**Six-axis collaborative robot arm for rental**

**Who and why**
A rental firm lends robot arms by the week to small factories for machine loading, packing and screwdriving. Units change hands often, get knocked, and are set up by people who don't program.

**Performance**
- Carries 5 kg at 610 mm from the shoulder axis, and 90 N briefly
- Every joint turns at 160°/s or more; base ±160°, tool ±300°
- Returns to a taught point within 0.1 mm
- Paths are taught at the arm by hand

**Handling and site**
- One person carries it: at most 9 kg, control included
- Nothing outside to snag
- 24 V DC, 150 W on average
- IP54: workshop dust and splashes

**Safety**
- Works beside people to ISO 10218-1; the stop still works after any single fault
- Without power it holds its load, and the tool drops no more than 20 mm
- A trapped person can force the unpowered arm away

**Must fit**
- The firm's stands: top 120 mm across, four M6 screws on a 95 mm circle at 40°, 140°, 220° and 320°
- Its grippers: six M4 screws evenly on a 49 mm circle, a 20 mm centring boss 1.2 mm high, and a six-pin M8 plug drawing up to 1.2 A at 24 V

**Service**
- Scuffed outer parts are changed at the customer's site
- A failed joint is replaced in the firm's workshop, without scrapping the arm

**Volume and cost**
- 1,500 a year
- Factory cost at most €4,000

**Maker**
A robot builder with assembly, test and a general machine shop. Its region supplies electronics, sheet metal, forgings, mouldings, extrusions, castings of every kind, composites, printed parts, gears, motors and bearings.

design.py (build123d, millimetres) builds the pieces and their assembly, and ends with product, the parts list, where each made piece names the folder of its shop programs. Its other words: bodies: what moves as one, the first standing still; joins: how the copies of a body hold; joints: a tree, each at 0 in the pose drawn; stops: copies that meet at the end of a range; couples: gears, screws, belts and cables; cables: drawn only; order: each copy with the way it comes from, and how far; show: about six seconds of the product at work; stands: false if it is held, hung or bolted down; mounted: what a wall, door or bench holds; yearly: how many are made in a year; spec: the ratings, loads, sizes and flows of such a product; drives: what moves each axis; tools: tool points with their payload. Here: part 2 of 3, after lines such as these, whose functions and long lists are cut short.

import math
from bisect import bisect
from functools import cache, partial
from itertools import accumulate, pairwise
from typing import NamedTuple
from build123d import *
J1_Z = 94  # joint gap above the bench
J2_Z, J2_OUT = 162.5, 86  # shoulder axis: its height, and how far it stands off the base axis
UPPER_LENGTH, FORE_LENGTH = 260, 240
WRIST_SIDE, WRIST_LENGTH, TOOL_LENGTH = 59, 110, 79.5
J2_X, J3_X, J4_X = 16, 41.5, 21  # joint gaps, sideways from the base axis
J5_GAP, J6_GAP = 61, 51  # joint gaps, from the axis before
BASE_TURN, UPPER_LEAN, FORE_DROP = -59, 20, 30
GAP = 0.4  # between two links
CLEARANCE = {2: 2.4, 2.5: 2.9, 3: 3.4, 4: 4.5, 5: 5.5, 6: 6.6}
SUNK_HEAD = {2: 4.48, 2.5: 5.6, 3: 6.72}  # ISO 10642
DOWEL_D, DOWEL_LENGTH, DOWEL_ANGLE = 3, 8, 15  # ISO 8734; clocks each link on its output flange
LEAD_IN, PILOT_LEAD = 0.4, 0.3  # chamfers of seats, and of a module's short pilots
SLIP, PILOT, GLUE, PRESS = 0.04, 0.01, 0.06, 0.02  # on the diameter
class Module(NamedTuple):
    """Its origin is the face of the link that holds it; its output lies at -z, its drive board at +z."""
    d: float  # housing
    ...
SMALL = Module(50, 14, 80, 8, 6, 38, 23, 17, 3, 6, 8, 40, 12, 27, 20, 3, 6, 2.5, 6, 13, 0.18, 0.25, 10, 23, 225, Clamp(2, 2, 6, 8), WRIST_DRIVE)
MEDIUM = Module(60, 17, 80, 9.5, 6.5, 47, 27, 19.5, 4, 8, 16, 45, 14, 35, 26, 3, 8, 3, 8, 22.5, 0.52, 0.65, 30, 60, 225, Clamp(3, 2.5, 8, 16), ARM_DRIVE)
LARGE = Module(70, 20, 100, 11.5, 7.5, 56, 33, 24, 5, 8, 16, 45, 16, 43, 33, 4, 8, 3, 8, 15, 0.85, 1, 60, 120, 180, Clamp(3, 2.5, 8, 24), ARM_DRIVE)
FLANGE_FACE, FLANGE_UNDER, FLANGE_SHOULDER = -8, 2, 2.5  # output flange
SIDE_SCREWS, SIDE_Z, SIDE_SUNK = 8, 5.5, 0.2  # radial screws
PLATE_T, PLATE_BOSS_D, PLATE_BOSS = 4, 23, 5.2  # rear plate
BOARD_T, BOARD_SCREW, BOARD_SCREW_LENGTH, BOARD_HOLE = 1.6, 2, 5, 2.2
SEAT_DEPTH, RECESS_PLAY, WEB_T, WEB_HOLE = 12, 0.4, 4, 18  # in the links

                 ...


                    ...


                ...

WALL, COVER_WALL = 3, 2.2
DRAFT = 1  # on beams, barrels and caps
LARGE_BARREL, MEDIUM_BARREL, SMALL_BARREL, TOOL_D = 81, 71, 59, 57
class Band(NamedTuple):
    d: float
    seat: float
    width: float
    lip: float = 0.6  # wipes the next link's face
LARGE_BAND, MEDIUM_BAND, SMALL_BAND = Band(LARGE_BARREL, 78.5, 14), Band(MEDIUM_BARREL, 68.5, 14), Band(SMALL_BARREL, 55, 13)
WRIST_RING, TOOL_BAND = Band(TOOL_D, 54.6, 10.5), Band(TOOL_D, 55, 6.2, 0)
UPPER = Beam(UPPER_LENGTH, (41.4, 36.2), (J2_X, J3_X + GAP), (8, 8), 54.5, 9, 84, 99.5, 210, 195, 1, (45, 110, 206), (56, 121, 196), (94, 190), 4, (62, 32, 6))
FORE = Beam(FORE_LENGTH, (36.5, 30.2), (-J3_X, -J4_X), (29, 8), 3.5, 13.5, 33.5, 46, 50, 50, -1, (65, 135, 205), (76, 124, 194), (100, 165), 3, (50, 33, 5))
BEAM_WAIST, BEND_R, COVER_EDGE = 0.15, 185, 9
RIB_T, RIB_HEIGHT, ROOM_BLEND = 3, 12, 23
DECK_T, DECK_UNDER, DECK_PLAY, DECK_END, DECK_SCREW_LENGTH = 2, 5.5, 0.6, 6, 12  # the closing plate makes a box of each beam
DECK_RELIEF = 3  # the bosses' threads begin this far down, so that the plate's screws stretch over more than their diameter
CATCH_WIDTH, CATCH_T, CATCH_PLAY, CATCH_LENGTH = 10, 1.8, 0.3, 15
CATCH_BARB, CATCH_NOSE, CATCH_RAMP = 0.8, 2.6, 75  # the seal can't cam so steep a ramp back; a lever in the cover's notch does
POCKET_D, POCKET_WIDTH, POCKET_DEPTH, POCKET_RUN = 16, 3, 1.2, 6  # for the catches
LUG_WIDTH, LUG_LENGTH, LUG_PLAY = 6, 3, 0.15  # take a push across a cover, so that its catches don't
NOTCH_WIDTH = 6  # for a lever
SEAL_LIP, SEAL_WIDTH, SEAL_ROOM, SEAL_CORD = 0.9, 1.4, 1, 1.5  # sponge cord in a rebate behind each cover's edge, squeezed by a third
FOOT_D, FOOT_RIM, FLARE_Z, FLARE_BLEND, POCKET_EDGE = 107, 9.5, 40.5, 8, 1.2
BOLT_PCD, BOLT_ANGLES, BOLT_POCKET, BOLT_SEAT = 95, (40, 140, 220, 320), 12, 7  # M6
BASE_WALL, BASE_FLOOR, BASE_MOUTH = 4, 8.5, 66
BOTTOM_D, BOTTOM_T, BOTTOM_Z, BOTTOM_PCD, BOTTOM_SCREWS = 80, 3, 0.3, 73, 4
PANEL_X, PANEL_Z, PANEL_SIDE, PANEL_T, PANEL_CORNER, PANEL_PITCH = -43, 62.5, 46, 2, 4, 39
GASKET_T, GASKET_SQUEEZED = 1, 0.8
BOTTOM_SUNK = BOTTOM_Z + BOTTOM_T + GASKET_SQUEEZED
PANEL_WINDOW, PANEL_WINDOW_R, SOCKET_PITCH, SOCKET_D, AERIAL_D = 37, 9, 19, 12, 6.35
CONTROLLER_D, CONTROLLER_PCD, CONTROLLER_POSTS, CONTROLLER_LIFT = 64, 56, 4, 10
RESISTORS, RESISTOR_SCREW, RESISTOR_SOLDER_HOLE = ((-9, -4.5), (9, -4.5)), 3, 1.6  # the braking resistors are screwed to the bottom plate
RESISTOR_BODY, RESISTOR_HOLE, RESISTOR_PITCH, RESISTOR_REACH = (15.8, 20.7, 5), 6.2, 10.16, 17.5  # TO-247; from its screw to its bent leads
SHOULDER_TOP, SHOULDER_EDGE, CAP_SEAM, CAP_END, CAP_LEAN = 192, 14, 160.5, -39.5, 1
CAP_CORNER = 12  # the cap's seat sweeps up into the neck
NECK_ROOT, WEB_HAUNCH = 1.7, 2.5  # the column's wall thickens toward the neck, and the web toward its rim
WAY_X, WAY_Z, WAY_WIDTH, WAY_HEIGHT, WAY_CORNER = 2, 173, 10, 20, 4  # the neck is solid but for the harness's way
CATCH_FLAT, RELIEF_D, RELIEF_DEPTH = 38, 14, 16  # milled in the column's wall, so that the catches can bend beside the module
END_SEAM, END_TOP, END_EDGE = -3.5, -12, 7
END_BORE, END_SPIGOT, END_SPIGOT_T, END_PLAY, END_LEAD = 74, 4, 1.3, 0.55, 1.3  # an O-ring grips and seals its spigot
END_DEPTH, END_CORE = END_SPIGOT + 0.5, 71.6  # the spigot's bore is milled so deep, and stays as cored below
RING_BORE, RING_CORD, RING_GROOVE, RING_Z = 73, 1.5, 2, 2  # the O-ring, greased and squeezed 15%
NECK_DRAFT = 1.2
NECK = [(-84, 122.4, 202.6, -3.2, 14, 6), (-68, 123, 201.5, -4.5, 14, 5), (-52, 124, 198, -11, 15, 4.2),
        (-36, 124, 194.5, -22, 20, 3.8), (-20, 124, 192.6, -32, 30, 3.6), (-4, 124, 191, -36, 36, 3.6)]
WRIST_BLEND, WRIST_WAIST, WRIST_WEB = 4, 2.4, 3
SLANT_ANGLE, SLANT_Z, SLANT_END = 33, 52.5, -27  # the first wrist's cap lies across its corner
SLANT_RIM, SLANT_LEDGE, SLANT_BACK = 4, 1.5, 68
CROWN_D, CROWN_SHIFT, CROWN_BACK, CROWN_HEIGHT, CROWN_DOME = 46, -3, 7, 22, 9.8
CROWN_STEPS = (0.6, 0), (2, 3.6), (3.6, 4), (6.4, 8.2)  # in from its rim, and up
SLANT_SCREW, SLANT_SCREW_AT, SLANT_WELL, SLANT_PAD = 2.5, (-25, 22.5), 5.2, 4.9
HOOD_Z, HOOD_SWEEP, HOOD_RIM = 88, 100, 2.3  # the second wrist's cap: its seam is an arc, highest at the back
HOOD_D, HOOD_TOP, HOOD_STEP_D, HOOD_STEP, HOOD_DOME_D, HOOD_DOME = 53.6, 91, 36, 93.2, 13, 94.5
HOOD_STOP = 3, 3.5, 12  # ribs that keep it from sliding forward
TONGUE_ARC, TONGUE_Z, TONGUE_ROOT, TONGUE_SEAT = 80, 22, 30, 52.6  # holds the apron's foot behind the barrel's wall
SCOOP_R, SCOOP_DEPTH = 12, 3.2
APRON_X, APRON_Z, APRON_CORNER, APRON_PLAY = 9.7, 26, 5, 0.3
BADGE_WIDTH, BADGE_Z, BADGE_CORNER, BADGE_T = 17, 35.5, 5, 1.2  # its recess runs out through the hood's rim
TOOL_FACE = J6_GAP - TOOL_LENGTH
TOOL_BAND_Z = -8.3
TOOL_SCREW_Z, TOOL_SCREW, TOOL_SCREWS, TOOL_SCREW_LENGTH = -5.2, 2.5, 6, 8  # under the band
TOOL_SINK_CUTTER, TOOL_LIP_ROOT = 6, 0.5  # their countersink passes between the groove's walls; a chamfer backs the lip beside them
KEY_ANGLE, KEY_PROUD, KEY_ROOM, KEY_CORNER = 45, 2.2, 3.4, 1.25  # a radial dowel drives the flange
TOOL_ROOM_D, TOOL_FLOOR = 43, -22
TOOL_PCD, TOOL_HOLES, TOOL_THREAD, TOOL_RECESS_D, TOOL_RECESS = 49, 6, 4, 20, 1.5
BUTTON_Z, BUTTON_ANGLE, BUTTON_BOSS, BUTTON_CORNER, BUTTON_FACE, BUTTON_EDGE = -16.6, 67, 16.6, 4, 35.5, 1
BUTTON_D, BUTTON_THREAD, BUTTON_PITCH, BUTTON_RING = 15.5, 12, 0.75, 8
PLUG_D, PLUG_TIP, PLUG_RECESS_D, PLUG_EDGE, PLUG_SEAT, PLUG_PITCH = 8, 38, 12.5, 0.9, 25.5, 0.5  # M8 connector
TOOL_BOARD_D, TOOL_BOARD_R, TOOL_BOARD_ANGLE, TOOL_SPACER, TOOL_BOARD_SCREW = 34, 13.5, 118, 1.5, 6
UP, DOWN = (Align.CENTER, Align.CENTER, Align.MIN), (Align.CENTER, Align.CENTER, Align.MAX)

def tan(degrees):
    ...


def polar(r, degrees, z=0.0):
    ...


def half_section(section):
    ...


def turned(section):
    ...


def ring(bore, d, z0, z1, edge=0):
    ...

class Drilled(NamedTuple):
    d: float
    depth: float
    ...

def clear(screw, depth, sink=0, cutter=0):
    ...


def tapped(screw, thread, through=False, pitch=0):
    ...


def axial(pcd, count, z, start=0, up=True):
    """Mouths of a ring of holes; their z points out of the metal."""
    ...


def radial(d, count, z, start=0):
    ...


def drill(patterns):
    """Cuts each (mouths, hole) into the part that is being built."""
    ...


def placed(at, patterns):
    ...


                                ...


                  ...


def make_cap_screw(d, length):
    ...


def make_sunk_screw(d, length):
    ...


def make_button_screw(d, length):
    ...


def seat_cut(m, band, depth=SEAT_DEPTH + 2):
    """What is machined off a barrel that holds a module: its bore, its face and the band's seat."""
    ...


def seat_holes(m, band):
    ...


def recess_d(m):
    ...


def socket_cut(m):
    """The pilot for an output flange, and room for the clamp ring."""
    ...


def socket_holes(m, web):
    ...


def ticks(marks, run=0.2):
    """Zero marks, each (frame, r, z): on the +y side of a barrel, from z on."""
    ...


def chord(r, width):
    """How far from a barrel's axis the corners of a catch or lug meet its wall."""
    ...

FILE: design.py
def tab(width, length, height, play, front):
    """Hangs from a cover. The origin lies on the seam, on the inside of the wall that it meets; x points into that wall, z into the cover."""
    back = -play - CATCH_T
    with BuildPart() as arm:
        with BuildSketch(Plane.XZ):
            Polygon((back + 0.15, -length), *front, (-play, 0), (WALL - 1, 0), (WALL - 1, height), (back - height * tan(DRAFT), height), (back, 0), align=None)
        extrude(amount=width, both=True)
        with BuildSketch(Plane.YZ):
            tip, root = (width / 2 + z * tan(DRAFT) for z in (-length, height))
            Polygon((-tip, -length), (tip, -length), (root, height), (-root, height), align=None)
        extrude(amount=WALL, both=True, mode=Mode.INTERSECT)
    return arm.part


def ramp_z(x):
    """Of a barb's back."""
    return CATCH_NOSE - CATCH_LENGTH + (CATCH_BARB - x) / tan(CATCH_RAMP)


def catch(height):
    crest = ramp_z(CATCH_BARB)
    barb = [(-CATCH_PLAY - 0.2, -CATCH_LENGTH), (CATCH_BARB, crest - 0.4), (CATCH_BARB, crest), (-CATCH_PLAY, ramp_z(-CATCH_PLAY))]
    return tab(CATCH_WIDTH, CATCH_LENGTH, height, CATCH_PLAY, barb)


def lug(height):
    return tab(LUG_WIDTH, LUG_LENGTH, height, LUG_PLAY, [(-LUG_PLAY - 0.3, -LUG_LENGTH)])


def notch(at, depth=SEAL_LIP + 0.4):
    """For a lever. at lies on a cover's edge, and its x points outward."""
    return at * Box(2 * depth, NOTCH_WIDTH, 2 * SEAL_ROOM, mode=Mode.PRIVATE)


def pocket():
    """Where the barb lies: the track of a disc cutter."""
    with BuildPart() as cut:
        with BuildSketch(Plane.XY.offset(ramp_z(0))):
            with Locations((POCKET_DEPTH - POCKET_D / 2, 0)):
                SlotCenterToCenter(POCKET_RUN, POCKET_D, rotation=90)
        extrude(amount=-POCKET_WIDTH)
    return cut.part


def rebate(body, over_seam, height=SEAL_ROOM + 0.1):
    """Behind the lip of a cover's edge. body(wall) is the cover less a wall, over_seam(lift) the space from so high over its seat."""
    with BuildPart() as strip:
        add(body(SEAL_LIP))
        add(over_seam(SEAL_ROOM - height), mode=Mode.INTERSECT)
        add(over_seam(SEAL_ROOM), mode=Mode.SUBTRACT)
        add(body(SEAL_LIP + SEAL_WIDTH), mode=Mode.SUBTRACT)
    return strip.part


def make_seam_seal(body, over_seam):
    """Round cord, drawn square and at its free height"""
    return rebate(body, over_seam, SEAL_CORD)


# ---------------------------------------------------------------- base
BASE_SOCKET = Pos(0, 0, J1_Z)
PANEL = Location(Plane((PANEL_X, 0, PANEL_Z), x_dir=(0, 1, 0), z_dir=(-1, 0, 0)))
PANEL_SEAT = PANEL * Pos(0, 0, GASKET_SQUEEZED)
PANEL_SCREWS = [Pos(x * PANEL_PITCH / 2, y * PANEL_PITCH / 2) for x in (-1, 1) for y in (-1, 1)]
PANEL_SOCKETS = [Pos(x * SOCKET_PITCH / 2, y * SOCKET_PITCH / 2, PANEL_T) for y in (1, -1) for x in (-1, 1)]


def base_skin(stock=0.0):
    r = LARGE_BARREL / 2
    with BuildPart() as skin:
        with BuildSketch(Plane.XZ) as profile:
            Polygon((0, -stock), (FOOT_D / 2, -stock), (FOOT_D / 2, FOOT_RIM), (r, FLARE_Z), (r, J1_Z - GAP + stock), (0, J1_Z - GAP + stock), align=None)
            fillet(profile.vertices().sort_by_distance((r, FLARE_Z))[0], FLARE_BLEND)
        revolve(axis=Axis.Z)
        with BuildSketch(Plane(PANEL).offset(stock)):
            RectangleRounded(PANEL_SIDE + 1 - 2 * stock * tan(2), PANEL_SIDE + 1 - 2 * stock * tan(2), PANEL_CORNER + 0.5 - stock * tan(2))
        extrude(amount=-12 - stock, taper=-2)
    return skin.part


def bolt_pockets(grow=0.0, reach=BOLT_POCKET):
    with BuildPart() as pockets:
        with BuildSketch(Plane.XY.offset(BOLT_SEAT - 2 * grow)):
            with Locations(*[Rot(0, 0, a) * Pos(BOLT_PCD / 2 + reach / 2, 0) for a in BOLT_ANGLES]):
                SlotCenterToCenter(reach, BOLT_POCKET + 2 * grow)
        extrude(amount=FLARE_Z)
    return pockets.part


def base_body():
    with BuildPart() as body:
        add(base_skin())
        add(bolt_pockets(), mode=Mode.SUBTRACT)
        fillet(body.edges(Select.NEW).filter_by_position(Axis.Z, BOLT_SEAT + 0.1, FLARE_Z), POCKET_EDGE)
    return body.part


def base_room(stock=0.0):
    """The cored inside, up to the web under the first joint."""
    r, roof = LARGE_BARREL / 2 - BASE_WALL, J1_Z + FLANGE_FACE - WEB_T
    with BuildPart() as room:
        revolve(half_section([(0, -stock - 1), (BASE_MOUTH / 2, -stock - 1), (BASE_MOUTH / 2, BASE_FLOOR), (FOOT_D / 2 - BASE_WALL - 1.5, BASE_FLOOR),
                              (FOOT_D / 2 - BASE_WALL - 0.5, FOOT_RIM), (r, FLARE_Z - 1), (r, roof, 2), (0, roof)]), Axis.Z)
        add(bolt_pockets(BASE_WALL), mode=Mode.SUBTRACT)
        with BuildSketch(Plane(PANEL).offset(stock + 1)):
            RectangleRounded(PANEL_WINDOW, PANEL_WINDOW, PANEL_WINDOW_R)
        extrude(amount=-stock - 20)
        with Locations((0, 0, roof - 1)):
            Cylinder(WEB_HOLE / 2, J1_Z - roof + stock + 2, align=UP)
    return room.part


def bottom_mouths(z): return axial(BOTTOM_PCD, BOTTOM_SCREWS, z, up=False)


def base_holes():
    return [([Pos(polar(BOLT_PCD / 2, a)) * Rot(180, 0, 0) for a in BOLT_ANGLES], clear(6, BOLT_SEAT)),
            (bottom_mouths(BOTTOM_SUNK), tapped(2.5, BASE_FLOOR - BOTTOM_SUNK, through=True)),
            ([PANEL * at for at in PANEL_SCREWS], tapped(2.5, 4.8))]


def make_base():
    with BuildPart() as base:
        add(base_body())
        add(base_room(), mode=Mode.SUBTRACT)
        add(BASE_SOCKET * socket_cut(LARGE), mode=Mode.SUBTRACT)
        Cylinder(BOTTOM_D / 2 + 0.2, BOTTOM_SUNK, align=UP, mode=Mode.SUBTRACT)
        drill(base_holes() + placed(BASE_SOCKET, socket_holes(LARGE, WEB_T)))
    return base.part


def controller_mouths(z): return axial(CONTROLLER_PCD, CONTROLLER_POSTS, z, 180 / CONTROLLER_POSTS)
def resistor_mouths(z): return [Pos(x, y, z) for x, y in RESISTORS]


def bottom_plate_holes():
    return [(bottom_mouths(0), clear(2.5, BOTTOM_T, SUNK_HEAD[2.5])), (controller_mouths(BOTTOM_T), tapped(BOARD_SCREW, BOTTOM_T, through=True)),
            (resistor_mouths(BOTTOM_T), tapped(RESISTOR_SCREW, BOTTOM_T, through=True))]


def make_bottom_plate():
    with BuildPart() as plate:
        Cylinder(BOTTOM_D / 2, BOTTOM_T, align=UP)
        drill(bottom_plate_holes())
    return plate.part


def make_bottom_gasket():
    with BuildPart() as gasket:
        with BuildSketch():
            Circle(BOTTOM_D / 2)
            Circle(BASE_MOUTH / 2, mode=Mode.SUBTRACT)
            with PolarLocations(BOTTOM_PCD / 2, BOTTOM_SCREWS):
                Circle(CLEARANCE[2.5] / 2, mode=Mode.SUBTRACT)
        extrude(amount=GASKET_T)
    return gasket.part


def make_panel_gasket():
    with BuildPart() as gasket:
        with BuildSketch():
            RectangleRounded(PANEL_SIDE, PANEL_SIDE, PANEL_CORNER)
            RectangleRounded(PANEL_WINDOW, PANEL_WINDOW, PANEL_WINDOW_R, mode=Mode.SUBTRACT)
            with Locations(*PANEL_SCREWS):
                Circle(CLEARANCE[2.5] / 2, mode=Mode.SUBTRACT)
        extrude(amount=GASKET_T)
    return gasket.part


def make_connector_panel():
    with BuildPart() as panel:
        with BuildSketch():
            RectangleRounded(PANEL_SIDE, PANEL_SIDE, PANEL_CORNER)
            with GridLocations(SOCKET_PITCH, SOCKET_PITCH, 2, 2):
                Circle(SOCKET_D / 2 + 0.1, mode=Mode.SUBTRACT)
            Circle(AERIAL_D / 2 + 0.1, mode=Mode.SUBTRACT)
            with Locations(*PANEL_SCREWS):
                Circle(CLEARANCE[2.5] / 2, mode=Mode.SUBTRACT)
        extrude(amount=PANEL_T)
    return panel.part


def make_controller_board():
    with BuildPart() as board:
        with BuildSketch():
            Circle(CONTROLLER_D / 2)
            with Locations(*controller_mouths(0)):
                Circle(BOARD_HOLE / 2, mode=Mode.SUBTRACT)
            with Locations(*resistor_mouths(0)), Locations((0, RESISTOR_REACH)), GridLocations(RESISTOR_PITCH, 0, 2, 1):
                Circle(RESISTOR_SOLDER_HOLE / 2, mode=Mode.SUBTRACT)
        extrude(amount=BOARD_T)
    return board.part


# ---------------------------------------------------------------- shoulder
SHOULDER_SEAT = Pos(0, 0, J1_Z) * Rot(0, 0, 90)
SHOULDER_SOCKET = Location(Plane((J2_X, -J2_OUT, J2_Z), x_dir=(0, 0, 1), z_dir=(1, 0, 0)))
END_CAP = Location(Plane((END_SEAM, -J2_OUT, J2_Z), x_dir=(0, 0, 1), z_dir=(-1, 0, 0)))
SHOULDER_LUGS = [Pos(0, y) * Rot(0, 0, a) * Pos(chord(LARGE_BARREL / 2 - WALL, LUG_WIDTH), 0, CAP_SEAM)
                 for y, angles in ((0, (22, 90, 158)), (NECK_ROOT, (-25, 205))) for a in angles]
SHOULDER_NOTCH = Rot(0, 0, 214) * Pos(LARGE_BARREL / 2, 0, CAP_SEAM)
END_NOTCH = Rot(0, 0, 180) * Pos(LARGE_BARREL / 2, 0)  # on the underside, where a lever reaches it
SHOULDER_CATCHES = [Rot(0, 0, a) * Pos(CATCH_FLAT, 0, CAP_SEAM) for a in (0, 180)]
SHOULDER_TICKS = [(Pos(0, 0, J1_Z), LARGE_BARREL / 2, LARGE_BAND.width), (SHOULDER_SOCKET * Rot(0, 180, 0), LARGE_BARREL / 2 - 0.25, GAP)]


def neck_section(y, z0, z1, x0, x1, n):
    """Two half superellipses across y, widest on x = 0; n is 2 for an ellipse and 6 for nearly square."""
    edges, turns = [], [k * math.pi / 400 for k in range(401)]
    for side in (x1, x0):
        ups = [(z1 - z0) / 2 * math.copysign(abs(math.cos(t)) ** (2 / n), math.cos(t)) for t in turns]
        fine = [Vector((side - math.copysign(tan(NECK_DRAFT), side) * up) * abs(math.sin(t)) ** (2 / n) * (0 < k < 400), y, (z0 + z1) / 2 + up)
                for k, (t, up) in enumerate(zip(turns, ups))]
        run = [0, *accumulate((b - a).length for a, b in zip(fine, fine[1:]))]
        spots = [(bisect(run, s := run[-1] * k / 12) - 1, s) for k in range(1, 12)]
        points = [fine[0], *(fine[i] + (fine[i + 1] - fine[i]) * ((s - run[i]) / (run[i + 1] - run[i])) for i, s in spots), fine[-1]]
        ways = [Vector(way * side, 0, -0.03 * abs(side)).normalized() * (run[-1] / 12) for way in (1, -1)]
        edges.append(Edge.make_spline(points, ways, parameters=list(range(13)), scale=False))
    return Wire(edges)


@cache
def shoulder_head(wall=0.0):
    """The column with its round top, and the neck that flows from it to the shoulder barrel."""
    r = LARGE_BARREL / 2 - wall
    rows = [(y, z0 + wall, z1 - wall, min(x0 + wall, -2), x1 - wall, n) for y, z0, z1, x0, x1, n in NECK[bool(wall):]]
    with BuildPart() as head:
        with BuildSketch(Plane.XZ) as profile:
            Polygon((0, J1_Z - 2), (r, J1_Z - 2), (r, CAP_SEAM), (r - (SHOULDER_TOP - CAP_SEAM) * tan(DRAFT), SHOULDER_TOP - wall), (0, SHOULDER_TOP - wall), align=None)
            fillet(profile.vertices().group_by(Axis.Y)[-1].sort_by(Axis.X)[-1], SHOULDER_EDGE - wall)
        revolve(axis=Axis.Z)
        add(Solid.make_loft([neck_section(*row) for row in rows]))
    return head.part


def cap_space(lift=0.0, play=0.0):
    """What the cap takes off the column and the neck, seen from the side."""
    size, y, z = LARGE_BARREL, CAP_END + lift + play, CAP_SEAM + lift
    with BuildPart() as space:
        with BuildSketch(Plane.YZ) as side:
            Polygon((y, z), (size, z), (size, z + size), (y - size * tan(CAP_LEAN), z + size), align=None)
            fillet(side.vertices().sort_by_distance((y, z))[0], CAP_CORNER - lift)
        extrude(amount=size, both=True)
    return space.part


def end_space(stock=0.0):
    return END_CAP * turned(ring(0, LARGE_BARREL + 0.8, stock, 35))


def shoulder_skin(stock=0.0):
    r, back = LARGE_BARREL / 2, END_SEAM - J2_X
    with BuildPart() as skin:
        add(shoulder_head())
        add(SHOULDER_SOCKET * turned([(0, back - stock), (r - (stock - END_SEAM) * tan(DRAFT), back - stock), (r, -J2_X),
                                      (r - (J2_X + stock - GAP) * tan(DRAFT), stock - GAP), (0, stock - GAP)]))
    return skin.part


def shoulder_room(stock=0.0):
    r, floor, back, under = LARGE_BARREL / 2 - WALL, FLANGE_FACE - WEB_T, END_SEAM - J2_X - 2, flange_back(LARGE) - WALL
    with BuildPart() as room:
        with BuildSketch(Plane.XY.offset(J1_Z - 2)):
            Circle(r)
            with Locations((0, NECK_ROOT)):
                Circle(r, mode=Mode.INTERSECT)
        extrude(amount=SHOULDER_TOP - J1_Z)
        with BuildSketch(Plane.XZ), Locations((WAY_X, WAY_Z)):
            RectangleRounded(WAY_WIDTH, WAY_HEIGHT, WAY_CORNER)
        extrude(amount=J2_OUT - WEB_HOLE)
        add(SHOULDER_SOCKET * turned([(0, floor), (r - 0.5, floor, 4), (r - 0.5, under), (r + 2.5, under), (r + 2.5, 5), (0, 5)]), mode=Mode.SUBTRACT)
        add(END_CAP * turned(ring(0, LARGE_BARREL + 0.8 + 2 * WALL, -END_SPIGOT, 35)), mode=Mode.SUBTRACT)
        add(SHOULDER_SEAT * turned(ring(LARGE.d - 2 * stock, LARGE_BARREL, -5, SEAT_DEPTH + 1)), mode=Mode.SUBTRACT)
        add(SHOULDER_SOCKET * turned([(0, back), (END_CORE / 2, back), (END_CORE / 2, floor, WEB_HAUNCH), (WEB_HOLE / 2, floor), (WEB_HOLE / 2, 2), (0, 2)]))
    return room.part

def make_shoulder():
    with BuildPart() as shoulder:
        add(shoulder_skin())
        add(shoulder_room(), mode=Mode.SUBTRACT)
        add(cap_space(), mode=Mode.SUBTRACT)
        add(end_space(), mode=Mode.SUBTRACT)
        add(SHOULDER_SEAT * seat_cut(LARGE, LARGE_BAND), mode=Mode.SUBTRACT)
        add(SHOULDER_SOCKET * socket_cut(LARGE), mode=Mode.SUBTRACT)
        add(SHOULDER_SOCKET * turned(ring(0, LARGE_BARREL + 2, -GAP, 10)), mode=Mode.SUBTRACT)
        with BuildSketch(*[Plane(at) for at in SHOULDER_CATCHES]), Locations((-RELIEF_D / 2, 0)):
            SlotCenterToCenter(CATCH_WIDTH, RELIEF_D, rotation=90)
        extrude(amount=-RELIEF_DEPTH, mode=Mode.SUBTRACT)
        add([at * pocket() for at in SHOULDER_CATCHES], mode=Mode.SUBTRACT)
        add(END_CAP * turned(ring(0, END_BORE, -END_DEPTH, 1)), mode=Mode.SUBTRACT)
        add(END_CAP * turned(ring(0, RING_BORE + 2 * RING_CORD, -RING_Z - RING_GROOVE / 2, RING_GROOVE / 2 - RING_Z)), mode=Mode.SUBTRACT)
        drill(placed(SHOULDER_SEAT, seat_holes(LARGE, LARGE_BAND)) + placed(SHOULDER_SOCKET, socket_holes(LARGE, WEB_T)))
        add(ticks(SHOULDER_TICKS), mode=Mode.SUBTRACT)
    return shoulder.part


def within_barbs():
    return shoulder_head(LARGE_BARREL / 2 - CATCH_FLAT - CATCH_BARB - 0.1)


def shoulder_rebate(height):
    """It narrows over the two barbs, which the mould couldn't free under it. The cord is pressed aside there."""
    over_barb, inside = Box(2 * CATCH_BARB + 0.1, CATCH_WIDTH - 0.2, 3 * SEAL_ROOM, mode=Mode.PRIVATE), within_barbs()
    return rebate(shoulder_head, cap_space, height) - [at * over_barb & inside for at in SHOULDER_CATCHES]


def make_shoulder_cap():
    inside = within_barbs()
    with BuildPart() as cap:
        add(shoulder_head())
        add(shoulder_head(COVER_WALL), mode=Mode.SUBTRACT)
        add(cap_space(play=0.2), mode=Mode.INTERSECT)
        add([piece & inside for piece in [at * lug(26) for at in SHOULDER_LUGS] + [at * catch(26) for at in SHOULDER_CATCHES]])
        add(shoulder_rebate(SEAL_ROOM + 0.1), mode=Mode.SUBTRACT)
        add(notch(SHOULDER_NOTCH), mode=Mode.SUBTRACT)
    return cap.part


def end_cap_body(wall=0.0):
    r, top = LARGE_BARREL / 2 - 0.05 - wall, END_SEAM - END_TOP - wall
    with BuildPart() as body:
        with BuildSketch(Plane.XZ) as profile:
            Polygon((0, -10), (r + 10 * tan(DRAFT), -10), (r - top * tan(DRAFT), top), (0, top), align=None)
            fillet(profile.vertices().group_by(Axis.Y)[-1].sort_by(Axis.X)[-1], END_EDGE - wall)
        revolve(axis=Axis.Z)
    return body.part


def make_end_cap():
    r, top = (END_BORE - END_PLAY) / 2, END_SEAM - END_TOP
    spigot = [(r - END_SPIGOT_T + 0.1, -END_SPIGOT), (r - 0.45, -END_SPIGOT), (r - 0.01, END_LEAD - END_SPIGOT), (r + 0.13, top), (r - END_SPIGOT_T - 0.1, top)]
    with BuildPart() as cap:
        add(end_cap_body())
        add(end_cap_body(COVER_WALL), mode=Mode.SUBTRACT)
        split(bisect_by=Plane.XY)
        add(notch(END_NOTCH, COVER_WALL + 0.5), mode=Mode.SUBTRACT)
        add(turned(spigot) & end_cap_body(COVER_WALL / 2))
    return cap.part


# ---------------------------------------------------------------- upper arm and forearm
UPPER_SEAT = Pos(0, 0, J2_X) * Rot(0, 0, 180)
UPPER_SOCKET = Pos(UPPER_LENGTH, 0, J3_X) * Rot(180, 0, 0)
FORE_SEATS = Pos(0, 0, -J3_X) * Rot(0, 0, 180), Pos(FORE_LENGTH, 0, -J4_X)
UPPER_TICKS = [(Pos(0, 0, J2_X), LARGE_BARREL / 2, LARGE_BAND.width), (Pos(UPPER_LENGTH, 0, J3_X), MEDIUM_BARREL / 2, GAP)]
FORE_TICKS = [(at, band.d / 2, band.width) for at, band in zip(FORE_SEATS, (MEDIUM_BAND, SMALL_BAND))]


def half_width(b, x, z):
    return b.radii[0] + (b.radii[1] - b.radii[0]) * x / b.length + (z - b.seam) * tan(DRAFT)


@cache
def beam_body(b, wall=0.0, past=0.0):
    """A beam with rounded edges that blends into a barrel at each end; with wall, the room inside it. It runs on past the seam."""
    top, face = b.seam + 20 + wall, b.face + wall
    with BuildPart() as body:
        for z in (face, top):
            with BuildSketch(Plane.XY.offset(z)):
                near, far = (half_width(b, x, z) - wall - BEAM_WAIST for x in (0, b.length))
                Polygon((0, -near), (b.length, -far), (b.length, far), (0, near), align=None)
        loft()
        fillet([e for e in body.edges().group_by(Axis.Z)[0] if e.length > b.length / 2], b.edge - wall)
        for x, end in zip((0, b.length), b.ends):
            with Locations(Pos(x, 0, end - past) * Rot(0, 0, 0 if x else 180)):
                Cone(half_width(b, x, end - past) - wall, half_width(b, x, top) - wall, top - end + past, align=UP)
        for x, blend in zip((0, b.length), b.blends):
            r = half_width(b, x, face) - wall
            between = [e for e in body.edges() if face - 0.01 < (p := e @ 0.5).Z < top - 0.01 and 0 < p.X < b.length and abs(p.X - x) > 1]
            crease = [e for e in between if abs(math.hypot((e @ 0.5).X - x, (e @ 0.5).Y) - r) < 1.5]
            fillet(crease, min(blend + wall, ROOM_BLEND) if wall else blend)
    return body.part


def above(z, bend, way, wall=0.0):
    """All that lies above a face which is level at z and, from bend on, falls toward the elbow."""
    r, turn = BEND_R - wall, math.radians(55)
    with BuildPart() as space:
        with BuildSketch(Plane.XZ):
            with BuildLine():
                start, end = (bend, z - wall), (bend + way * r * math.sin(turn), z - BEND_R + r * math.cos(turn))
                TangentArc(start, end, tangent=(way, 0))
                Polyline(end, (end[0], z + 80), (bend - way * 330, z + 80), (bend - way * 330, z - wall), start)
            make_face()
        extrude(amount=110, both=True)
    return space.part


def above_seam(b, lift=0.0):
    return above(b.seam, b.seam_bend, b.way, -lift)


def wall_y(b, x, z):
    """The inside of a beam's side wall."""
    return half_width(b, x, z) - BEAM_WAIST - WALL


def on_walls(b, places, z):
    taper = math.degrees(math.atan((b.radii[0] - b.radii[1]) / b.length))
    return [Pos(x, side * wall_y(b, x, z), b.seam) * Rot(0, 0, side * (90 - taper)) for side in (1, -1) for x in places]


def beam_catches(b):
    return on_walls(b, b.catches, b.seam + ramp_z(0))


def beam_notch(b):
    """At the end where the seam is level."""
    end = b.way < 0
    return Pos(end * b.length, 0, b.seam) * Rot(0, 0, 210 - 180 * end) * Pos(b.radii[end], 0)


def beam_lugs(b):
    lugs = on_walls(b, b.lugs, b.seam)
    for axis, out, r in zip((0, b.length), (-1, 1), b.radii):
        past = max(b.way * (axis + out * (r - WALL - 0.6) - b.seam_bend), 0)
        z = b.seam - BEND_R + math.sqrt(BEND_R ** 2 - past ** 2)
        lugs.append(Pos(axis + out * chord(half_width(b, axis, z) - WALL, LUG_WIDTH), 0, z) * Rot(0, 0, 90 - 90 * out))
    return lugs


def rib_top(b):
    return b.face + WALL + RIB_HEIGHT


def beam_ribs(b):
    with BuildPart() as ribs:
        with BuildSketch(Plane.XZ):
            with Locations(*[(x, b.face) for x in b.ribs]):
                Trapezoid(RIB_T + 2 * (RIB_HEIGHT + WALL) * tan(2), RIB_HEIGHT + WALL, 88, align=(Align.CENTER, Align.MIN))
        extrude(amount=b.radii[0], both=True)
    return ribs.part


def deck_mouths(b, lift=0.0):
    first, pitch, count = b.screws
    z = b.seam - DECK_UNDER
    return [Pos(x := first + k * pitch, side * (wall_y(b, x, z) - b.screw - 1.4), z + lift) for side in (1, -1) for k in range(count)]


def deck_holes(b):
    return [(deck_mouths(b), Drilled(CLEARANCE[b.screw], DECK_RELIEF, through=False)), (deck_mouths(b), tapped(b.screw, DECK_SCREW_LENGTH - DECK_T + 1))]


def deck_bosses(b):
    """Stand against the side walls, and carry the closing plate."""
    with BuildPart() as bosses:
        with BuildSketch(*[Plane(at * Pos(0, math.copysign(b.screw, at.position.Y))) for at in deck_mouths(b)]):
            SlotCenterToCenter(2 * b.screw, 2 * b.screw + 0.4, rotation=90)
        extrude(amount=b.face + DECK_UNDER - b.seam, taper=-1.5)
    return bosses.part


def deck_place(b):
    first, pitch, count = b.screws
    return Pos(first + pitch * (count - 1) / 2, 0, b.seam - DECK_UNDER)


def make_deck(b):
    """Closes a beam's trough under its cover, so that it bears torsion as a box."""
    home, (first, pitch, count) = deck_place(b).inverse(), b.screws
    near, far = ((home * Pos(x, wall_y(b, x, b.seam - DECK_UNDER) - DECK_PLAY)).position for x in (first - DECK_END, first + pitch * (count - 1) + DECK_END))
    with BuildPart() as deck:
        with BuildSketch() as outline:
            Polygon((near.X, -near.Y), (far.X, -far.Y), (far.X, far.Y), (near.X, near.Y), align=None)
            fillet(outline.vertices(), 2)
            with Locations(*[home * at * Pos(0, 0, -DECK_UNDER) for at in beam_catches(b)]):  # room for the catches to bend
                RectangleRounded(2 * (CATCH_PLAY + CATCH_T + CATCH_BARB + DECK_PLAY), CATCH_WIDTH + 2 * DECK_PLAY, 1, mode=Mode.SUBTRACT)
            with Locations(*[home * at for at in deck_mouths(b)]):
                Circle(CLEARANCE[b.screw] / 2, mode=Mode.SUBTRACT)
        extrude(amount=DECK_T)
    return deck.part


def seat_collar(m, stock=0.0):
    """What stands inside a barrel for the module's bore."""
    return turned([(m.d / 2 - stock - 0.6 * bool(stock), -8), (m.d, -8), (m.d, SEAT_DEPTH + 1), (m.d / 2 - stock, SEAT_DEPTH + 1)])


def upper_room(stock=0.0):
    with BuildPart() as room:
        add(beam_body(UPPER, WALL, 4))
        add([beam_ribs(UPPER), deck_bosses(UPPER)], mode=Mode.SUBTRACT)
        add(UPPER_SEAT * seat_collar(LARGE, stock), mode=Mode.SUBTRACT)
        add(UPPER_SOCKET * turned(ring(0, 1.3 * MEDIUM_BARREL, FLANGE_FACE - WEB_T, 8)), mode=Mode.SUBTRACT)
    return room.part


def make_upper_arm():
    with BuildPart() as arm:
        add(beam_body(UPPER))
        add(above_seam(UPPER), mode=Mode.SUBTRACT)
        add(upper_room(), mode=Mode.SUBTRACT)
        add(UPPER_SEAT * seat_cut(LARGE, LARGE_BAND), mode=Mode.SUBTRACT)
        add(UPPER_SOCKET * socket_cut(MEDIUM), mode=Mode.SUBTRACT)
        add([at * pocket() for at in beam_catches(UPPER)], mode=Mode.SUBTRACT)
        drill(placed(UPPER_SEAT, seat_holes(LARGE, LARGE_BAND)) + placed(UPPER_SOCKET, socket_holes(MEDIUM, WEB_T) + [([Pos(0, 0, FLANGE_FACE)], Drilled(WEB_HOLE, WEB_T))]))
        drill(deck_holes(UPPER))
        add(ticks(UPPER_TICKS), mode=Mode.SUBTRACT)
    return arm.part


def fore_room(stock=0.0):
    with BuildPart() as room:
        add(beam_body(FORE, WALL, 4))
        add([beam_ribs(FORE), deck_bosses(FORE)], mode=Mode.SUBTRACT)
        add([at * seat_collar(m, stock) for at, m in zip(FORE_SEATS, (MEDIUM, SMALL))], mode=Mode.SUBTRACT)
    return room.part


def make_forearm():
    with BuildPart() as arm:
        add(beam_body(FORE))
        add(above_seam(FORE), mode=Mode.SUBTRACT)
        add(fore_room(), mode=Mode.SUBTRACT)
        for at, m, band in zip(FORE_SEATS, (MEDIUM, SMALL), (MEDIUM_BAND, SMALL_BAND)):
            add(at * seat_cut(m, band), mode=Mode.SUBTRACT)
            drill(placed(at, seat_holes(m, band)))
        drill(deck_holes(FORE))
        add(ticks(FORE_TICKS), mode=Mode.SUBTRACT)
        add([at * pocket() for at in beam_catches(FORE)], mode=Mode.SUBTRACT)
    return arm.part


@cache
def cover_body(b, wall=0.0):
    """A cover's outside, or with wall the room inside it. It runs on below the seam."""
    depth = 30
    low, slope = b.seam - depth, math.asin((b.radii[0] - b.radii[1]) / b.length)
    r0, r1 = (r - BEAM_WAIST / 2 - wall + depth * tan(DRAFT) for r in b.radii)
    with BuildPart() as body:
        with BuildSketch(Plane.XY.offset(low)):
            with BuildLine():
                near, far = ((x + r * math.sin(slope), r * math.cos(slope)) for x, r in ((0, r0), (b.length, r1)))
                Line((near[0], -near[1]), (far[0], -far[1]))
                ThreePointArc((far[0], -far[1]), (b.length + r1, 0), far)
                Line(far, near)
                ThreePointArc(near, (-r0, 0), (near[0], -near[1]))
            make_face()
        extrude(amount=b.top - low + 3, taper=DRAFT)
        add(above(b.top, b.top_bend, b.way, wall), mode=Mode.SUBTRACT)
        crown = [e for f in body.faces() if f.normal_at().Z > 0.5 for e in f.edges()]
        fillet([e for e in crown if crown.count(e) == 1], COVER_EDGE - wall)
    return body.part


def make_cover(b):
    with BuildPart() as cover:
        add(cover_body(b))
        add(cover_body(b, COVER_WALL), mode=Mode.SUBTRACT)
        add(above_seam(b), mode=Mode.INTERSECT)
        for tongue, places in ((catch, beam_catches(b)), (lug, beam_lugs(b))):
            add([at * tongue(b.top - b.seam) & cover_body(b, COVER_WALL / 2) for at in places])
        add(rebate(partial(cover_body, b), partial(above_seam, b)), mode=Mode.SUBTRACT)
        add(notch(beam_notch(b)), mode=Mode.SUBTRACT)
    return cover.part


# ---------------------------------------------------------------- wrists: the module stands on z, the side barrel lies toward -x
FIRST_SOCKET = Location(Plane((J4_X - WRIST_SIDE, 0, J5_GAP), x_dir=(0, 0, 1), z_dir=(-1, 0, 0)))
SECOND_SOCKET = Location(Plane((J5_GAP - WRIST_LENGTH, 0, J6_GAP), x_dir=(0, 1, 0), z_dir=(-1, 0, 0)))
SLANT = Plane(Pos(0, 0, SLANT_Z) * Rot(0, SLANT_ANGLE, 0))
SLANT_SPOTS = [Pos(SLANT_SCREW_AT[0], side * SLANT_SCREW_AT[1]) for side in (1, -1)]
SLANT_SCREWS = [SLANT.location * spot for spot in SLANT_SPOTS]
SECOND_TICKS = [(Pos(), TOOL_D / 2, WRIST_RING.width), (SECOND_SOCKET * Rot(0, 0, -90) * Rot(0, 180, 0), SMALL_BARREL / 2 - 0.1, GAP)]


def side_barrel(d, socket_x, socket_z, wall=0.0, stock=0.0):
    """It narrows as it runs into a barrel of diameter d."""
    with BuildPart() as barrel:
        for x in (socket_x + GAP - stock, 0):
            width = SMALL_BARREL + (d - WRIST_WAIST - SMALL_BARREL) * (1 - x / (socket_x + GAP))
            with BuildSketch(Plane((x, 0, socket_z), x_dir=(0, 0, 1), z_dir=(-1, 0, 0))):
                Ellipse(SMALL_BARREL / 2 - wall + 0.1, width / 2 - wall)
        loft()
    return barrel.part


@cache
def tee(d, socket_x, socket_z, wall=0.0, stock=0.0):
    with BuildPart() as body:
        with Locations((0, 0, -2)):
            Cylinder(d / 2 - wall, 102, align=UP)
        add(side_barrel(d, socket_x, socket_z, wall, stock))
        if not wall:
            fillet(body.edges(Select.NEW), WRIST_BLEND)
    return body.part


def first_skin(stock=0.0):
    x, _, z = FIRST_SOCKET.position
    with BuildPart() as skin:
        add(tee(SMALL_BARREL, x, z, stock=stock))
        split(bisect_by=SLANT, keep=Keep.BOTTOM)
        add(side_barrel(SMALL_BARREL, x, z, stock=stock))
    return skin.part


def second_skin(stock=0.0):
    x, _, z = SECOND_SOCKET.position
    return tee(TOOL_D, x, z, stock=stock)


def wrist_room(d, socket, web_t, stock=0.0):
    with BuildPart() as room:
        add(tee(d, socket.position.X, socket.position.Z, WALL))
        add(socket * turned(ring(0, SMALL_BARREL, FLANGE_FACE - web_t, 5)), mode=Mode.SUBTRACT)
        add(turned(ring(SMALL.d - 2 * stock, SMALL_BARREL, -5, SEAT_DEPTH + 1)), mode=Mode.SUBTRACT)
        add(socket * turned(ring(0, WEB_HOLE, FLANGE_FACE - web_t - 1, 2)))
    return room.part


def slant_space(lift=0.0):
    """What the slanted cap takes off the first wrist's corner, seen from the side."""
    def rim(x): return SLANT_Z + lift / math.cos(math.radians(SLANT_ANGLE)) - x * tan(SLANT_ANGLE)
    x = SLANT_END + lift
    with BuildPart() as space:
        with BuildSketch(Plane.XZ):
            Polygon((x, rim(x)), (45, rim(45)), (45, 115), (x, 115), align=None)
        extrude(amount=45, both=True)
    return space.part


def over_slant(lift):
    return SLANT.location.inverse() * slant_space(lift)


def slant_bosses():
    """Carry the cap's screws, beside the module."""
    with BuildPart() as bosses:
        with Locations(*[at * Pos(-2, math.copysign(2.5, at.position.Y), 2) for at in SLANT_SCREWS]):
            Box(11, 10, 12, align=DOWN)
    return bosses.part


def first_room(stock=0.0):
    return wrist_room(SMALL_BARREL, FIRST_SOCKET, WRIST_WEB, stock) - (slant_bosses() - turned(ring(0, SMALL.d + 1.6, 0, 100)))


def first_wrist_holes():
    """The fourth joint's screws are sunk into the web, clear of the fifth joint's module."""
    sunk = [(out_mouths(SMALL, FLANGE_FACE - WRIST_WEB), clear(SMALL.out_screw, WRIST_WEB, SUNK_HEAD[SMALL.out_screw]))]
    return seat_holes(SMALL, SMALL_BAND) + [(SLANT_SCREWS, tapped(SLANT_SCREW, 4.8))] + placed(FIRST_SOCKET, sunk)


def make_first_wrist():
    with BuildPart() as wrist:
        add(first_skin())
        add(first_room(), mode=Mode.SUBTRACT)
        add(slant_space(), mode=Mode.SUBTRACT)
        add(seat_cut(SMALL, SMALL_BAND), mode=Mode.SUBTRACT)
        add(FIRST_SOCKET * socket_cut(SMALL), mode=Mode.SUBTRACT)
        drill(first_wrist_holes() + placed(FIRST_SOCKET, socket_holes(SMALL, WRIST_WEB)))
    return wrist.part


def egg(height, centre, front, back, half):
    with BuildSketch(Plane.XY.offset(height)) as outline:
        with BuildLine():
            EllipticalCenterArc((centre, 0), front, half, start_angle=-90, arc_size=180)
            EllipticalCenterArc((centre, 0), back, half, start_angle=90, arc_size=180)
        make_face()
    return outline.sketch


@cache
def slant_cap_body(wall=0.0):
    """A rim flush with the barrel, a tapering side, and a round crown in two steps. The seam lies on z = 0."""
    r, crown, top = SMALL_BARREL / 2, CROWN_D / 2 - wall, CROWN_HEIGHT - wall
    front, lean = r / math.cos(math.radians(SLANT_ANGLE)), SLANT_RIM * tan(SLANT_ANGLE)
    shoulder = egg(SLANT_RIM, 0, front - lean - 0.6 - wall, SLANT_BACK - 4 - wall, r - SLANT_LEDGE - wall)
    with BuildPart() as body:
        if wall:
            loft([egg(-1, 0, front + 0.6 - 1.5 * wall, SLANT_BACK - wall, r - wall), shoulder])
        else:
            loft([egg(0, 0, front, SLANT_BACK, r), egg(SLANT_RIM, 0, front - lean, SLANT_BACK - 1, r - 0.2)])
        loft([shoulder, egg(top, CROWN_SHIFT, crown + 0.1, crown + CROWN_BACK, crown)])
        with Locations((CROWN_SHIFT, 0, top)):
            add(turned([(0, -1), (crown - 0.5, -1), *((crown - inset, z) for inset, z in CROWN_STEPS), (0, CROWN_DOME)]))
    return body.part


def slant_end(play=0.2):
    """Where the cap meets the side barrel."""
    return Plane(SLANT.location.inverse() * Plane.YZ.offset(SLANT_END + play).location)


def slant_wells(grow=0.0):
    with BuildPart() as wells:
        with Locations(*[at * Pos(0, 0, COVER_WALL - grow) for at in SLANT_SPOTS]):
            Cone(SLANT_WELL / 2 + 0.7 * grow, SLANT_WELL / 2 + 0.7 * grow + CROWN_HEIGHT * tan(DRAFT), CROWN_HEIGHT, align=UP)
    return wells.part


def make_slant_cap():
    with BuildPart() as cap:
        add(slant_cap_body())
        add(slant_cap_body(COVER_WALL) - slant_wells(COVER_WALL), mode=Mode.SUBTRACT)
        add(slant_wells(), mode=Mode.SUBTRACT)
        add(slant_cap_body(SEAL_LIP) - over_slant(SEAL_ROOM), mode=Mode.SUBTRACT)
        with Locations(*SLANT_SPOTS):
            Cylinder(SLANT_PAD / 2, SEAL_ROOM, align=UP)
            Cylinder(CLEARANCE[SLANT_SCREW] / 2, 2 * COVER_WALL + 1, mode=Mode.SUBTRACT)
        split(bisect_by=slant_end())
    return cap.part


def hood_seam(x, lift=0.0):
    return HOOD_Z - HOOD_SWEEP + math.sqrt((HOOD_SWEEP + lift) ** 2 - (x + TOOL_D / 2) ** 2)


HOOD_CATCHES = [Rot(0, 0, a) * Pos(chord(TOOL_D / 2 - WALL, CATCH_WIDTH) + 0.1, 0, hood_seam(CATCH_WIDTH / 2 + 1)) for a in (90, 270)]
HOOD_LUGS = [Rot(0, 0, a) * Pos(chord(TOOL_D / 2 - WALL, LUG_WIDTH), 0, hood_seam(-TOOL_D / 6)) for a in (120, 240)]
HOOD_NOTCH = Rot(0, 0, 180) * Pos(TOOL_D / 2, 0, HOOD_Z + 0.2)  # at the back, where a lever reaches it over the side barrel
SECOND_BORE = plate_z(SMALL) + PLATE_T + 1  # bored along the whole module, in case the sand core has shifted


def under_seam(lift=0.0):
    with BuildPart() as space:
        with BuildSketch(Plane.XZ):
            with Locations((-TOOL_D / 2, HOOD_Z - HOOD_SWEEP)):
                Circle(HOOD_SWEEP + lift)
        extrude(amount=TOOL_D, both=True)
    return space.part


def hood_space(lift=0.0, play=0.0):
    """The second wrist's open top and front window, seen from the side."""
    x, z = APRON_X + lift + play, APRON_Z + lift + play
    with BuildPart() as space:
        with BuildSketch(Plane.XZ) as side:
            with BuildLine():
                seam = ThreePointArc(*((along, hood_seam(along, lift)) for along in (-TOOL_D, 0, x - 0.4)))
                Polyline(seam @ 1, (x + 0.4, z), (TOOL_D, z), (TOOL_D, 120), (-TOOL_D, 120), seam @ 0)
            make_face()
            for end, grow in ((0, -lift), (-1, lift)):
                fillet(side.vertices().filter_by(lambda v: abs(v.X - x) < 1).sort_by(Axis.Y)[end], APRON_CORNER + grow)
        extrude(amount=TOOL_D, both=True)
    return space.part


def second_room(stock=0.0):
    with BuildPart() as room:
        add(wrist_room(TOOL_D, SECOND_SOCKET, WEB_T, stock))
        with Locations(*[Pos(at.position + (CATCH_WIDTH / 2 + LUG_PLAY, 0, 0)) for at in HOOD_CATCHES]):
            Box(*HOOD_STOP, align=(Align.MIN, Align.CENTER, Align.CENTER), mode=Mode.SUBTRACT)
    return room.part


def tongue_seat():
    """The track of a disc cutter, behind the window's lower edge."""
    with BuildPart() as cut:
        with BuildSketch(Plane.XY.offset(TONGUE_Z - 0.5)):
            SlotArc(CenterArc((0, 0), (TONGUE_SEAT - POCKET_D) / 2, -TONGUE_ARC / 2, TONGUE_ARC, mode=Mode.PRIVATE), POCKET_D)
        extrude(amount=APRON_Z - TONGUE_Z + 1)
    return cut.part


def make_second_wrist():
    with BuildPart() as wrist:
        add(second_skin())
        add(second_room(), mode=Mode.SUBTRACT)
        add(hood_space(), mode=Mode.SUBTRACT)
        add(seat_cut(SMALL, WRIST_RING, SECOND_BORE), mode=Mode.SUBTRACT)
        add(tongue_seat(), mode=Mode.SUBTRACT)
        add(SECOND_SOCKET * socket_cut(SMALL), mode=Mode.SUBTRACT)
        add([at * pocket() for at in HOOD_CATCHES], mode=Mode.SUBTRACT)
        drill(seat_holes(SMALL, WRIST_RING) + placed(SECOND_SOCKET, socket_holes(SMALL, WEB_T)))
        add(ticks(SECOND_TICKS), mode=Mode.SUBTRACT)
    return wrist.part


def hood_crown(wall=0.0):
    """The round top with its step and dome, less the scoop at the front."""
    r, step, dome = HOOD_D / 2 - wall, HOOD_STEP_D / 2 - wall, HOOD_DOME_D / 2
    with BuildPart() as crown:
        with BuildSketch(Plane.XZ):
            with BuildLine():
                side = Polyline((0, APRON_Z + 30), (r + 0.5, APRON_Z + 30), (r, HOOD_TOP - 2.5 - wall / 2), (r - 3, HOOD_TOP - wall), (step + 0.5, HOOD_TOP - wall),
                                (step - 0.5, HOOD_STEP - wall), (dome, HOOD_STEP - wall))
                if wall:
                    Line(side @ 1, (0, HOOD_STEP - wall))
                else:
                    TangentArc((0, HOOD_DOME), side @ 1, tangent=(1, 0))
                Line((0, HOOD_STEP - wall if wall else HOOD_DOME), side @ 0)
            make_face()
        revolve(axis=Axis.Z)
        with Locations((HOOD_D / 2 - SCOOP_DEPTH + SCOOP_R, 0, hood_seam(HOOD_D / 2 - SCOOP_DEPTH) + HOOD_RIM + 0.5 - wall)):
            Cone(SCOOP_R + wall - 0.2, SCOOP_R + wall + 0.3, 30, align=UP, mode=Mode.SUBTRACT)
    return crown.part


def badge_outline(play=0.0):
    with BuildPart() as prism:
        with BuildSketch(Plane.YZ) as outline:
            with Locations((0, BADGE_Z - play)):
                Rectangle(BADGE_WIDTH + 2 * play, HOOD_Z - BADGE_Z, align=(Align.CENTER, Align.MIN))
            fillet(outline.vertices().group_by(Axis.Y)[0], BADGE_CORNER + play)
        extrude(amount=TOOL_D)
    return prism.part


def make_badge():
    with BuildPart() as badge:
        revolve(half_section(ring(TOOL_D - 2 * BADGE_T, TOOL_D, APRON_Z, HOOD_Z)), Axis.Z)
        add(badge_outline(), mode=Mode.INTERSECT)
        add(under_seam(HOOD_RIM), mode=Mode.INTERSECT)
    return badge.part


def hood_room(wall=COVER_WALL):
    """Inside the apron, the rim and the crown."""
    with BuildPart() as room:
        revolve(half_section([(0, APRON_Z - 5), (TOOL_D / 2 - wall + 0.3, APRON_Z - 5), (TOOL_D / 2 - wall - 0.4, HOOD_TOP), (0, HOOD_TOP)]), Axis.Z)
        add(under_seam(HOOD_RIM - wall + 0.4), mode=Mode.INTERSECT)
        add(hood_crown(wall))
    return room.part


def hood_barrel(wall=0.0):
    return turned(ring(0, TOOL_D - 2 * wall, 0, HOOD_TOP))


def hood_tongue():
    inner, outer, wall, seal = SMALL.d / 2 + 0.1, TONGUE_SEAT / 2 - LUG_PLAY, TOOL_D / 2 - BADGE_T - 0.4, APRON_Z + SEAL_ROOM
    section = [(inner + 0.1, TONGUE_Z), (outer - 0.4, TONGUE_Z), (outer - 0.05, TONGUE_Z + 1), (outer, seal), (wall, seal), (wall, TONGUE_ROOT + 2), (inner, TONGUE_ROOT)]
    with BuildPart() as tongue:
        revolve(half_section(section).rotate(Axis.Z, -TONGUE_ARC / 2), Axis.Z, TONGUE_ARC)
    return tongue.part


def make_hood():
    """Cap and apron of the second wrist."""
    with BuildPart() as hood:
        add(hood_barrel())
        add(under_seam(HOOD_RIM), mode=Mode.INTERSECT)
        add(hood_crown())
        add(hood_room(), mode=Mode.SUBTRACT)
        add(hood_space(play=APRON_PLAY), mode=Mode.INTERSECT)
        add(hood_barrel(SEAL_LIP) - hood_space(SEAL_ROOM), mode=Mode.SUBTRACT)
        add(badge_outline(0.15) - hood_barrel(BADGE_T), mode=Mode.SUBTRACT)
        for tongue, places, play in ((catch, HOOD_CATCHES, CATCH_PLAY), (lug, HOOD_LUGS, LUG_PLAY)):
            for at in places:
                rim = at * Pos(-play, 0, -1) * Box(WALL, 2 * CATCH_WIDTH, 8, align=(Align.MIN, Align.CENTER, Align.MIN), mode=Mode.PRIVATE)
                add((at * tongue(12) & hood_room(COVER_WALL / 2)) - (rim & under_seam()) - rebate(hood_barrel, hood_space))
        add(hood_tongue())
        add(notch(HOOD_NOTCH), mode=Mode.SUBTRACT)
    return hood.part


# ---------------------------------------------------------------- tool flange
BUTTONS = [Rot(0, 0, side * BUTTON_ANGLE) * Pos(BUTTON_FACE, 0, BUTTON_Z) * Rot(0, 90, 0) for side in (1, -1)]
PLUG = Pos(PLUG_SEAT, 0, BUTTON_Z) * Rot(0, 90, 0)


def tool_board_mouths(z): return [Pos(polar(TOOL_BOARD_R, side * TOOL_BOARD_ANGLE, z)) for side in (1, -1)]


def tool_flange_section():
    r, pilot, back = TOOL_D / 2, flange_d(SMALL) / 2, flange_back(SMALL) + 0.2
    return [(0, TOOL_FACE + TOOL_RECESS), (TOOL_RECESS_D / 2, TOOL_FACE + TOOL_RECESS), (TOOL_RECESS_D / 2, TOOL_FACE, 0.3), (r, TOOL_FACE, 1),
            (r, TOOL_BAND_Z), (TOOL_BAND.seat / 2, TOOL_BAND_Z), (TOOL_BAND.seat / 2, TOOL_BAND_Z + TOOL_BAND.width), (r, TOOL_BAND_Z + TOOL_BAND.width),
            (r, -GAP, 0.3), (recess_d(SMALL) / 2, -GAP), (recess_d(SMALL) / 2, back, TOOL_LIP_ROOT), (pilot, back, LEAD_IN), (pilot, FLANGE_FACE),
            (TOOL_ROOM_D / 2, FLANGE_FACE), (TOOL_ROOM_D / 2, TOOL_FLOOR), (0, TOOL_FLOOR)]


def keyway():
    """For the radial dowel; open toward the joint."""
    with BuildPart() as slot:
        with BuildSketch(Plane.XY.offset(key_mouth(0)[0].position.Z - DOWEL_D / 2 - 0.3)):
            with Locations(Rot(0, 0, KEY_ANGLE) * Pos(flange_d(SMALL) / 2, 0)):
                RectangleRounded(2 * KEY_ROOM, DOWEL_D + SLIP, KEY_CORNER)
        extrude(amount=-FLANGE_FACE)
    return slot.part

def tool_flange_holes():
    return [(radial(TOOL_BAND.seat, TOOL_SCREWS, TOOL_SCREW_Z, 180 / TOOL_SCREWS), clear(TOOL_SCREW, 4.9, SUNK_HEAD[TOOL_SCREW] + SIDE_SUNK, TOOL_SINK_CUTTER)),
            (axial(TOOL_PCD, TOOL_HOLES, TOOL_FACE, 180 / TOOL_HOLES, up=False), tapped(TOOL_THREAD, 7)),
            (tool_board_mouths(TOOL_FLOOR), tapped(BOARD_SCREW, 3.5)),
            (BUTTONS, tapped(BUTTON_THREAD, BUTTON_FACE - TOOL_ROOM_D / 2 + 1.2, through=True, pitch=BUTTON_PITCH)),
            ([PLUG], tapped(PLUG_D, PLUG_SEAT - TOOL_ROOM_D / 2 + 0.6, through=True, pitch=PLUG_PITCH))]


def make_tool_flange():
    with BuildPart() as flange:
        revolve(half_section(tool_flange_section()), Axis.Z)
        with BuildSketch(*[Plane(at) for at in BUTTONS]):
            RectangleRounded(BUTTON_BOSS, BUTTON_BOSS, BUTTON_CORNER)
        extrude(amount=TOOL_ROOM_D / 2 + 2 - BUTTON_FACE)
        fillet([edge for at in BUTTONS for edge in flange.faces().sort_by_distance(at.position)[0].edges()], BUTTON_EDGE)
        r, depth = PLUG_RECESS_D / 2, TOOL_D / 2 - PLUG_SEAT
        add(PLUG * turned([(0, 0), (r, 0), (r, depth - PLUG_EDGE), (r + 2 * PLUG_EDGE, depth + PLUG_EDGE), (0, depth + PLUG_EDGE)]), mode=Mode.SUBTRACT)
        add(keyway(), mode=Mode.SUBTRACT)
        drill(tool_flange_holes())
    return flange.part


def make_tool_board():
    with BuildPart() as board:
        with BuildSketch():
            Circle(TOOL_BOARD_D / 2)
            with Locations(*tool_board_mouths(0)):
                Circle(BOARD_HOLE / 2, mode=Mode.SUBTRACT)
        extrude(amount=BOARD_T)
    return board.part


# ---------------------------------------------------------------- the pose
AT_J2 = Pos(0, -J2_OUT, J2_Z) * Rot(-UPPER_LEAN, 0, 0)
AT_J3 = AT_J2 * Pos(0, 0, UPPER_LENGTH) * Rot(UPPER_LEAN + 90 + FORE_DROP, 0, 0)
AT_J4 = AT_J3 * Pos(0, 0, FORE_LENGTH) * Rot(-FORE_DROP, 0, 0)
AT_BASE = Rot(0, 0, BASE_TURN)
AT_UPPER = AT_J2 * Location(Plane((0, 0, 0), x_dir=(0, 0, 1), z_dir=(1, 0, 0)))
AT_FORE = AT_J3 * Location(Plane((0, 0, 0), x_dir=(0, 0, 1), z_dir=(-1, 0, 0)))
AT_FIRST = AT_J4 * Location(Plane((WRIST_SIDE, 0, J5_GAP), x_dir=(1, 0, 0), z_dir=(0, 0, -1)))
AT_SECOND = AT_J4 * Location(Plane((WRIST_SIDE, -J6_GAP, WRIST_LENGTH), x_dir=(0, 0, 1), z_dir=(0, 1, 0)))


class Joint(NamedTuple):
    name: str
    m: Module
    band: Band
    holder: str  # the body that holds the module,
    seat: Location
    driven: str  # and the one on its output
    socket: Location
    web: float
    outer: bool  # the holder is the outer link
    axis: tuple
    limits: tuple  # from the joint's zero
    angle: float
    wires: float = 0  # the side on which the harness's cores lie in the output flange
    straight: tuple = ()  # the joints that stand at their zero while it runs through its range


JOINTS = [
    Joint("J1", LARGE, LARGE_BAND, "shoulder", SHOULDER_SEAT, "base", AT_BASE * BASE_SOCKET, WEB_T, True, (0, 0, 1), (-178, 178), -90 - BASE_TURN),
    Joint("J2", LARGE, LARGE_BAND, "upper arm", AT_UPPER * UPPER_SEAT, "shoulder", SHOULDER_SOCKET, WEB_T, True, (-1, 0, 0), (-178, 135), UPPER_LEAN,
          180 / LARGE.out_screws - 90, ("J3", "J4")),
    Joint("J3", MEDIUM, MEDIUM_BAND, "forearm", AT_FORE * FORE_SEATS[0], "upper arm", AT_UPPER * UPPER_SOCKET, WEB_T, True, (-1, 0, 0), (-160, 145),
          -UPPER_LEAN - 90 - FORE_DROP, straight=("J2", "J4")),
    Joint("J4", SMALL, SMALL_BAND, "forearm", AT_FORE * FORE_SEATS[1], "first wrist", AT_FIRST * FIRST_SOCKET, WRIST_WEB, False, (-1, 0, 0), (-178, 178), FORE_DROP,
          straight=("J3",)),
    Joint("J5", SMALL, SMALL_BAND, "first wrist", AT_FIRST, "second wrist", AT_SECOND * SECOND_SOCKET, WEB_T, False, (0, -1, 0), (-178, 178), -90, -90),
    Joint("J6", SMALL, WRIST_RING, "second wrist", AT_SECOND, "tool", AT_SECOND, 0, False, (0, 0, -1), (-360, 360), 0),
]
J1, J2, J3, J4, J5, J6 = JOINTS

# ---------------------------------------------------------------- pieces
PIECES, SHAPES = {}, {}


def made(name, make, material, finish, *sizes):
    PIECES[name], SHAPES[name] = {"folder": name.lower().replace(" ", "_"), "material": material, "finish": finish}, (make, sizes)


def bought(name, make, sold_as, *sizes, **more):
    PIECES[name], SHAPES[name] = {"bought": sold_as, **more}, (make, sizes)


def thread(male, d, pitch, z0, z1):
    return {"male": male, "d": d, "pitch": pitch, "from": [0, 0, z0], "to": [0, 0, z1]}


def cap_screw(d, length):
    bought(name := f"Cap screw M{d}x{length}", make_cap_screw, f"ISO4762 M{d}x{length}", d, length, finish="blackened steel")
    return name


def sunk_screw(d, length):
    bought(name := f"Countersunk screw M{d}x{length}", make_sunk_screw, f"ISO10642 M{d}x{length}", d, length, finish="blackened steel")
    return name


def button_screw(d, length):
    bought(name := f"Button screw M{d}x{length}", make_button_screw, f"ISO7380 M{d}x{length}", d, length, finish="blackened steel")
    return name


CAST, BAR, WHITE, BLACK = "aluminium A356", "aluminium 6061-T6", "#e4e5ea", "#1b1b1b"
made("Base", make_base, CAST, WHITE + " paint")
made("Shoulder", make_shoulder, CAST, WHITE + " paint")
made("Upper arm", make_upper_arm, CAST, WHITE + " paint")
made("Forearm", make_forearm, CAST, WHITE + " paint")
made("First wrist", make_first_wrist, CAST, WHITE + " paint")
made("Second wrist", make_second_wrist, CAST, WHITE + " paint")
made("Upper arm plate", make_deck, "aluminium 5052-H32", "aluminium", UPPER)
made("Forearm plate", make_deck, "aluminium 5052-H32", "aluminium", FORE)
made("Tool flange", make_tool_flange, BAR, "aluminium")
made("Bottom plate", make_bottom_plate, "aluminium 5052-H32", "aluminium")
made("Connector panel", make_connector_panel, "aluminium 5052-H32", "black anodised aluminium")
made("Bottom gasket", make_bottom_gasket, "silicone", "black rubber")
made("Panel gasket", make_panel_gasket, "silicone", "black rubber")
made("Shoulder cap", make_shoulder_cap, "ABS", WHITE + " plastic")
made("End cap", make_end_cap, "ABS", WHITE + " plastic")
made("Upper arm cover", make_cover, "ABS", WHITE + " plastic", UPPER)
made("Forearm cover", make_cover, "ABS", WHITE + " plastic", FORE)
made("Slant cap", make_slant_cap, "ABS", BLACK + " plastic")
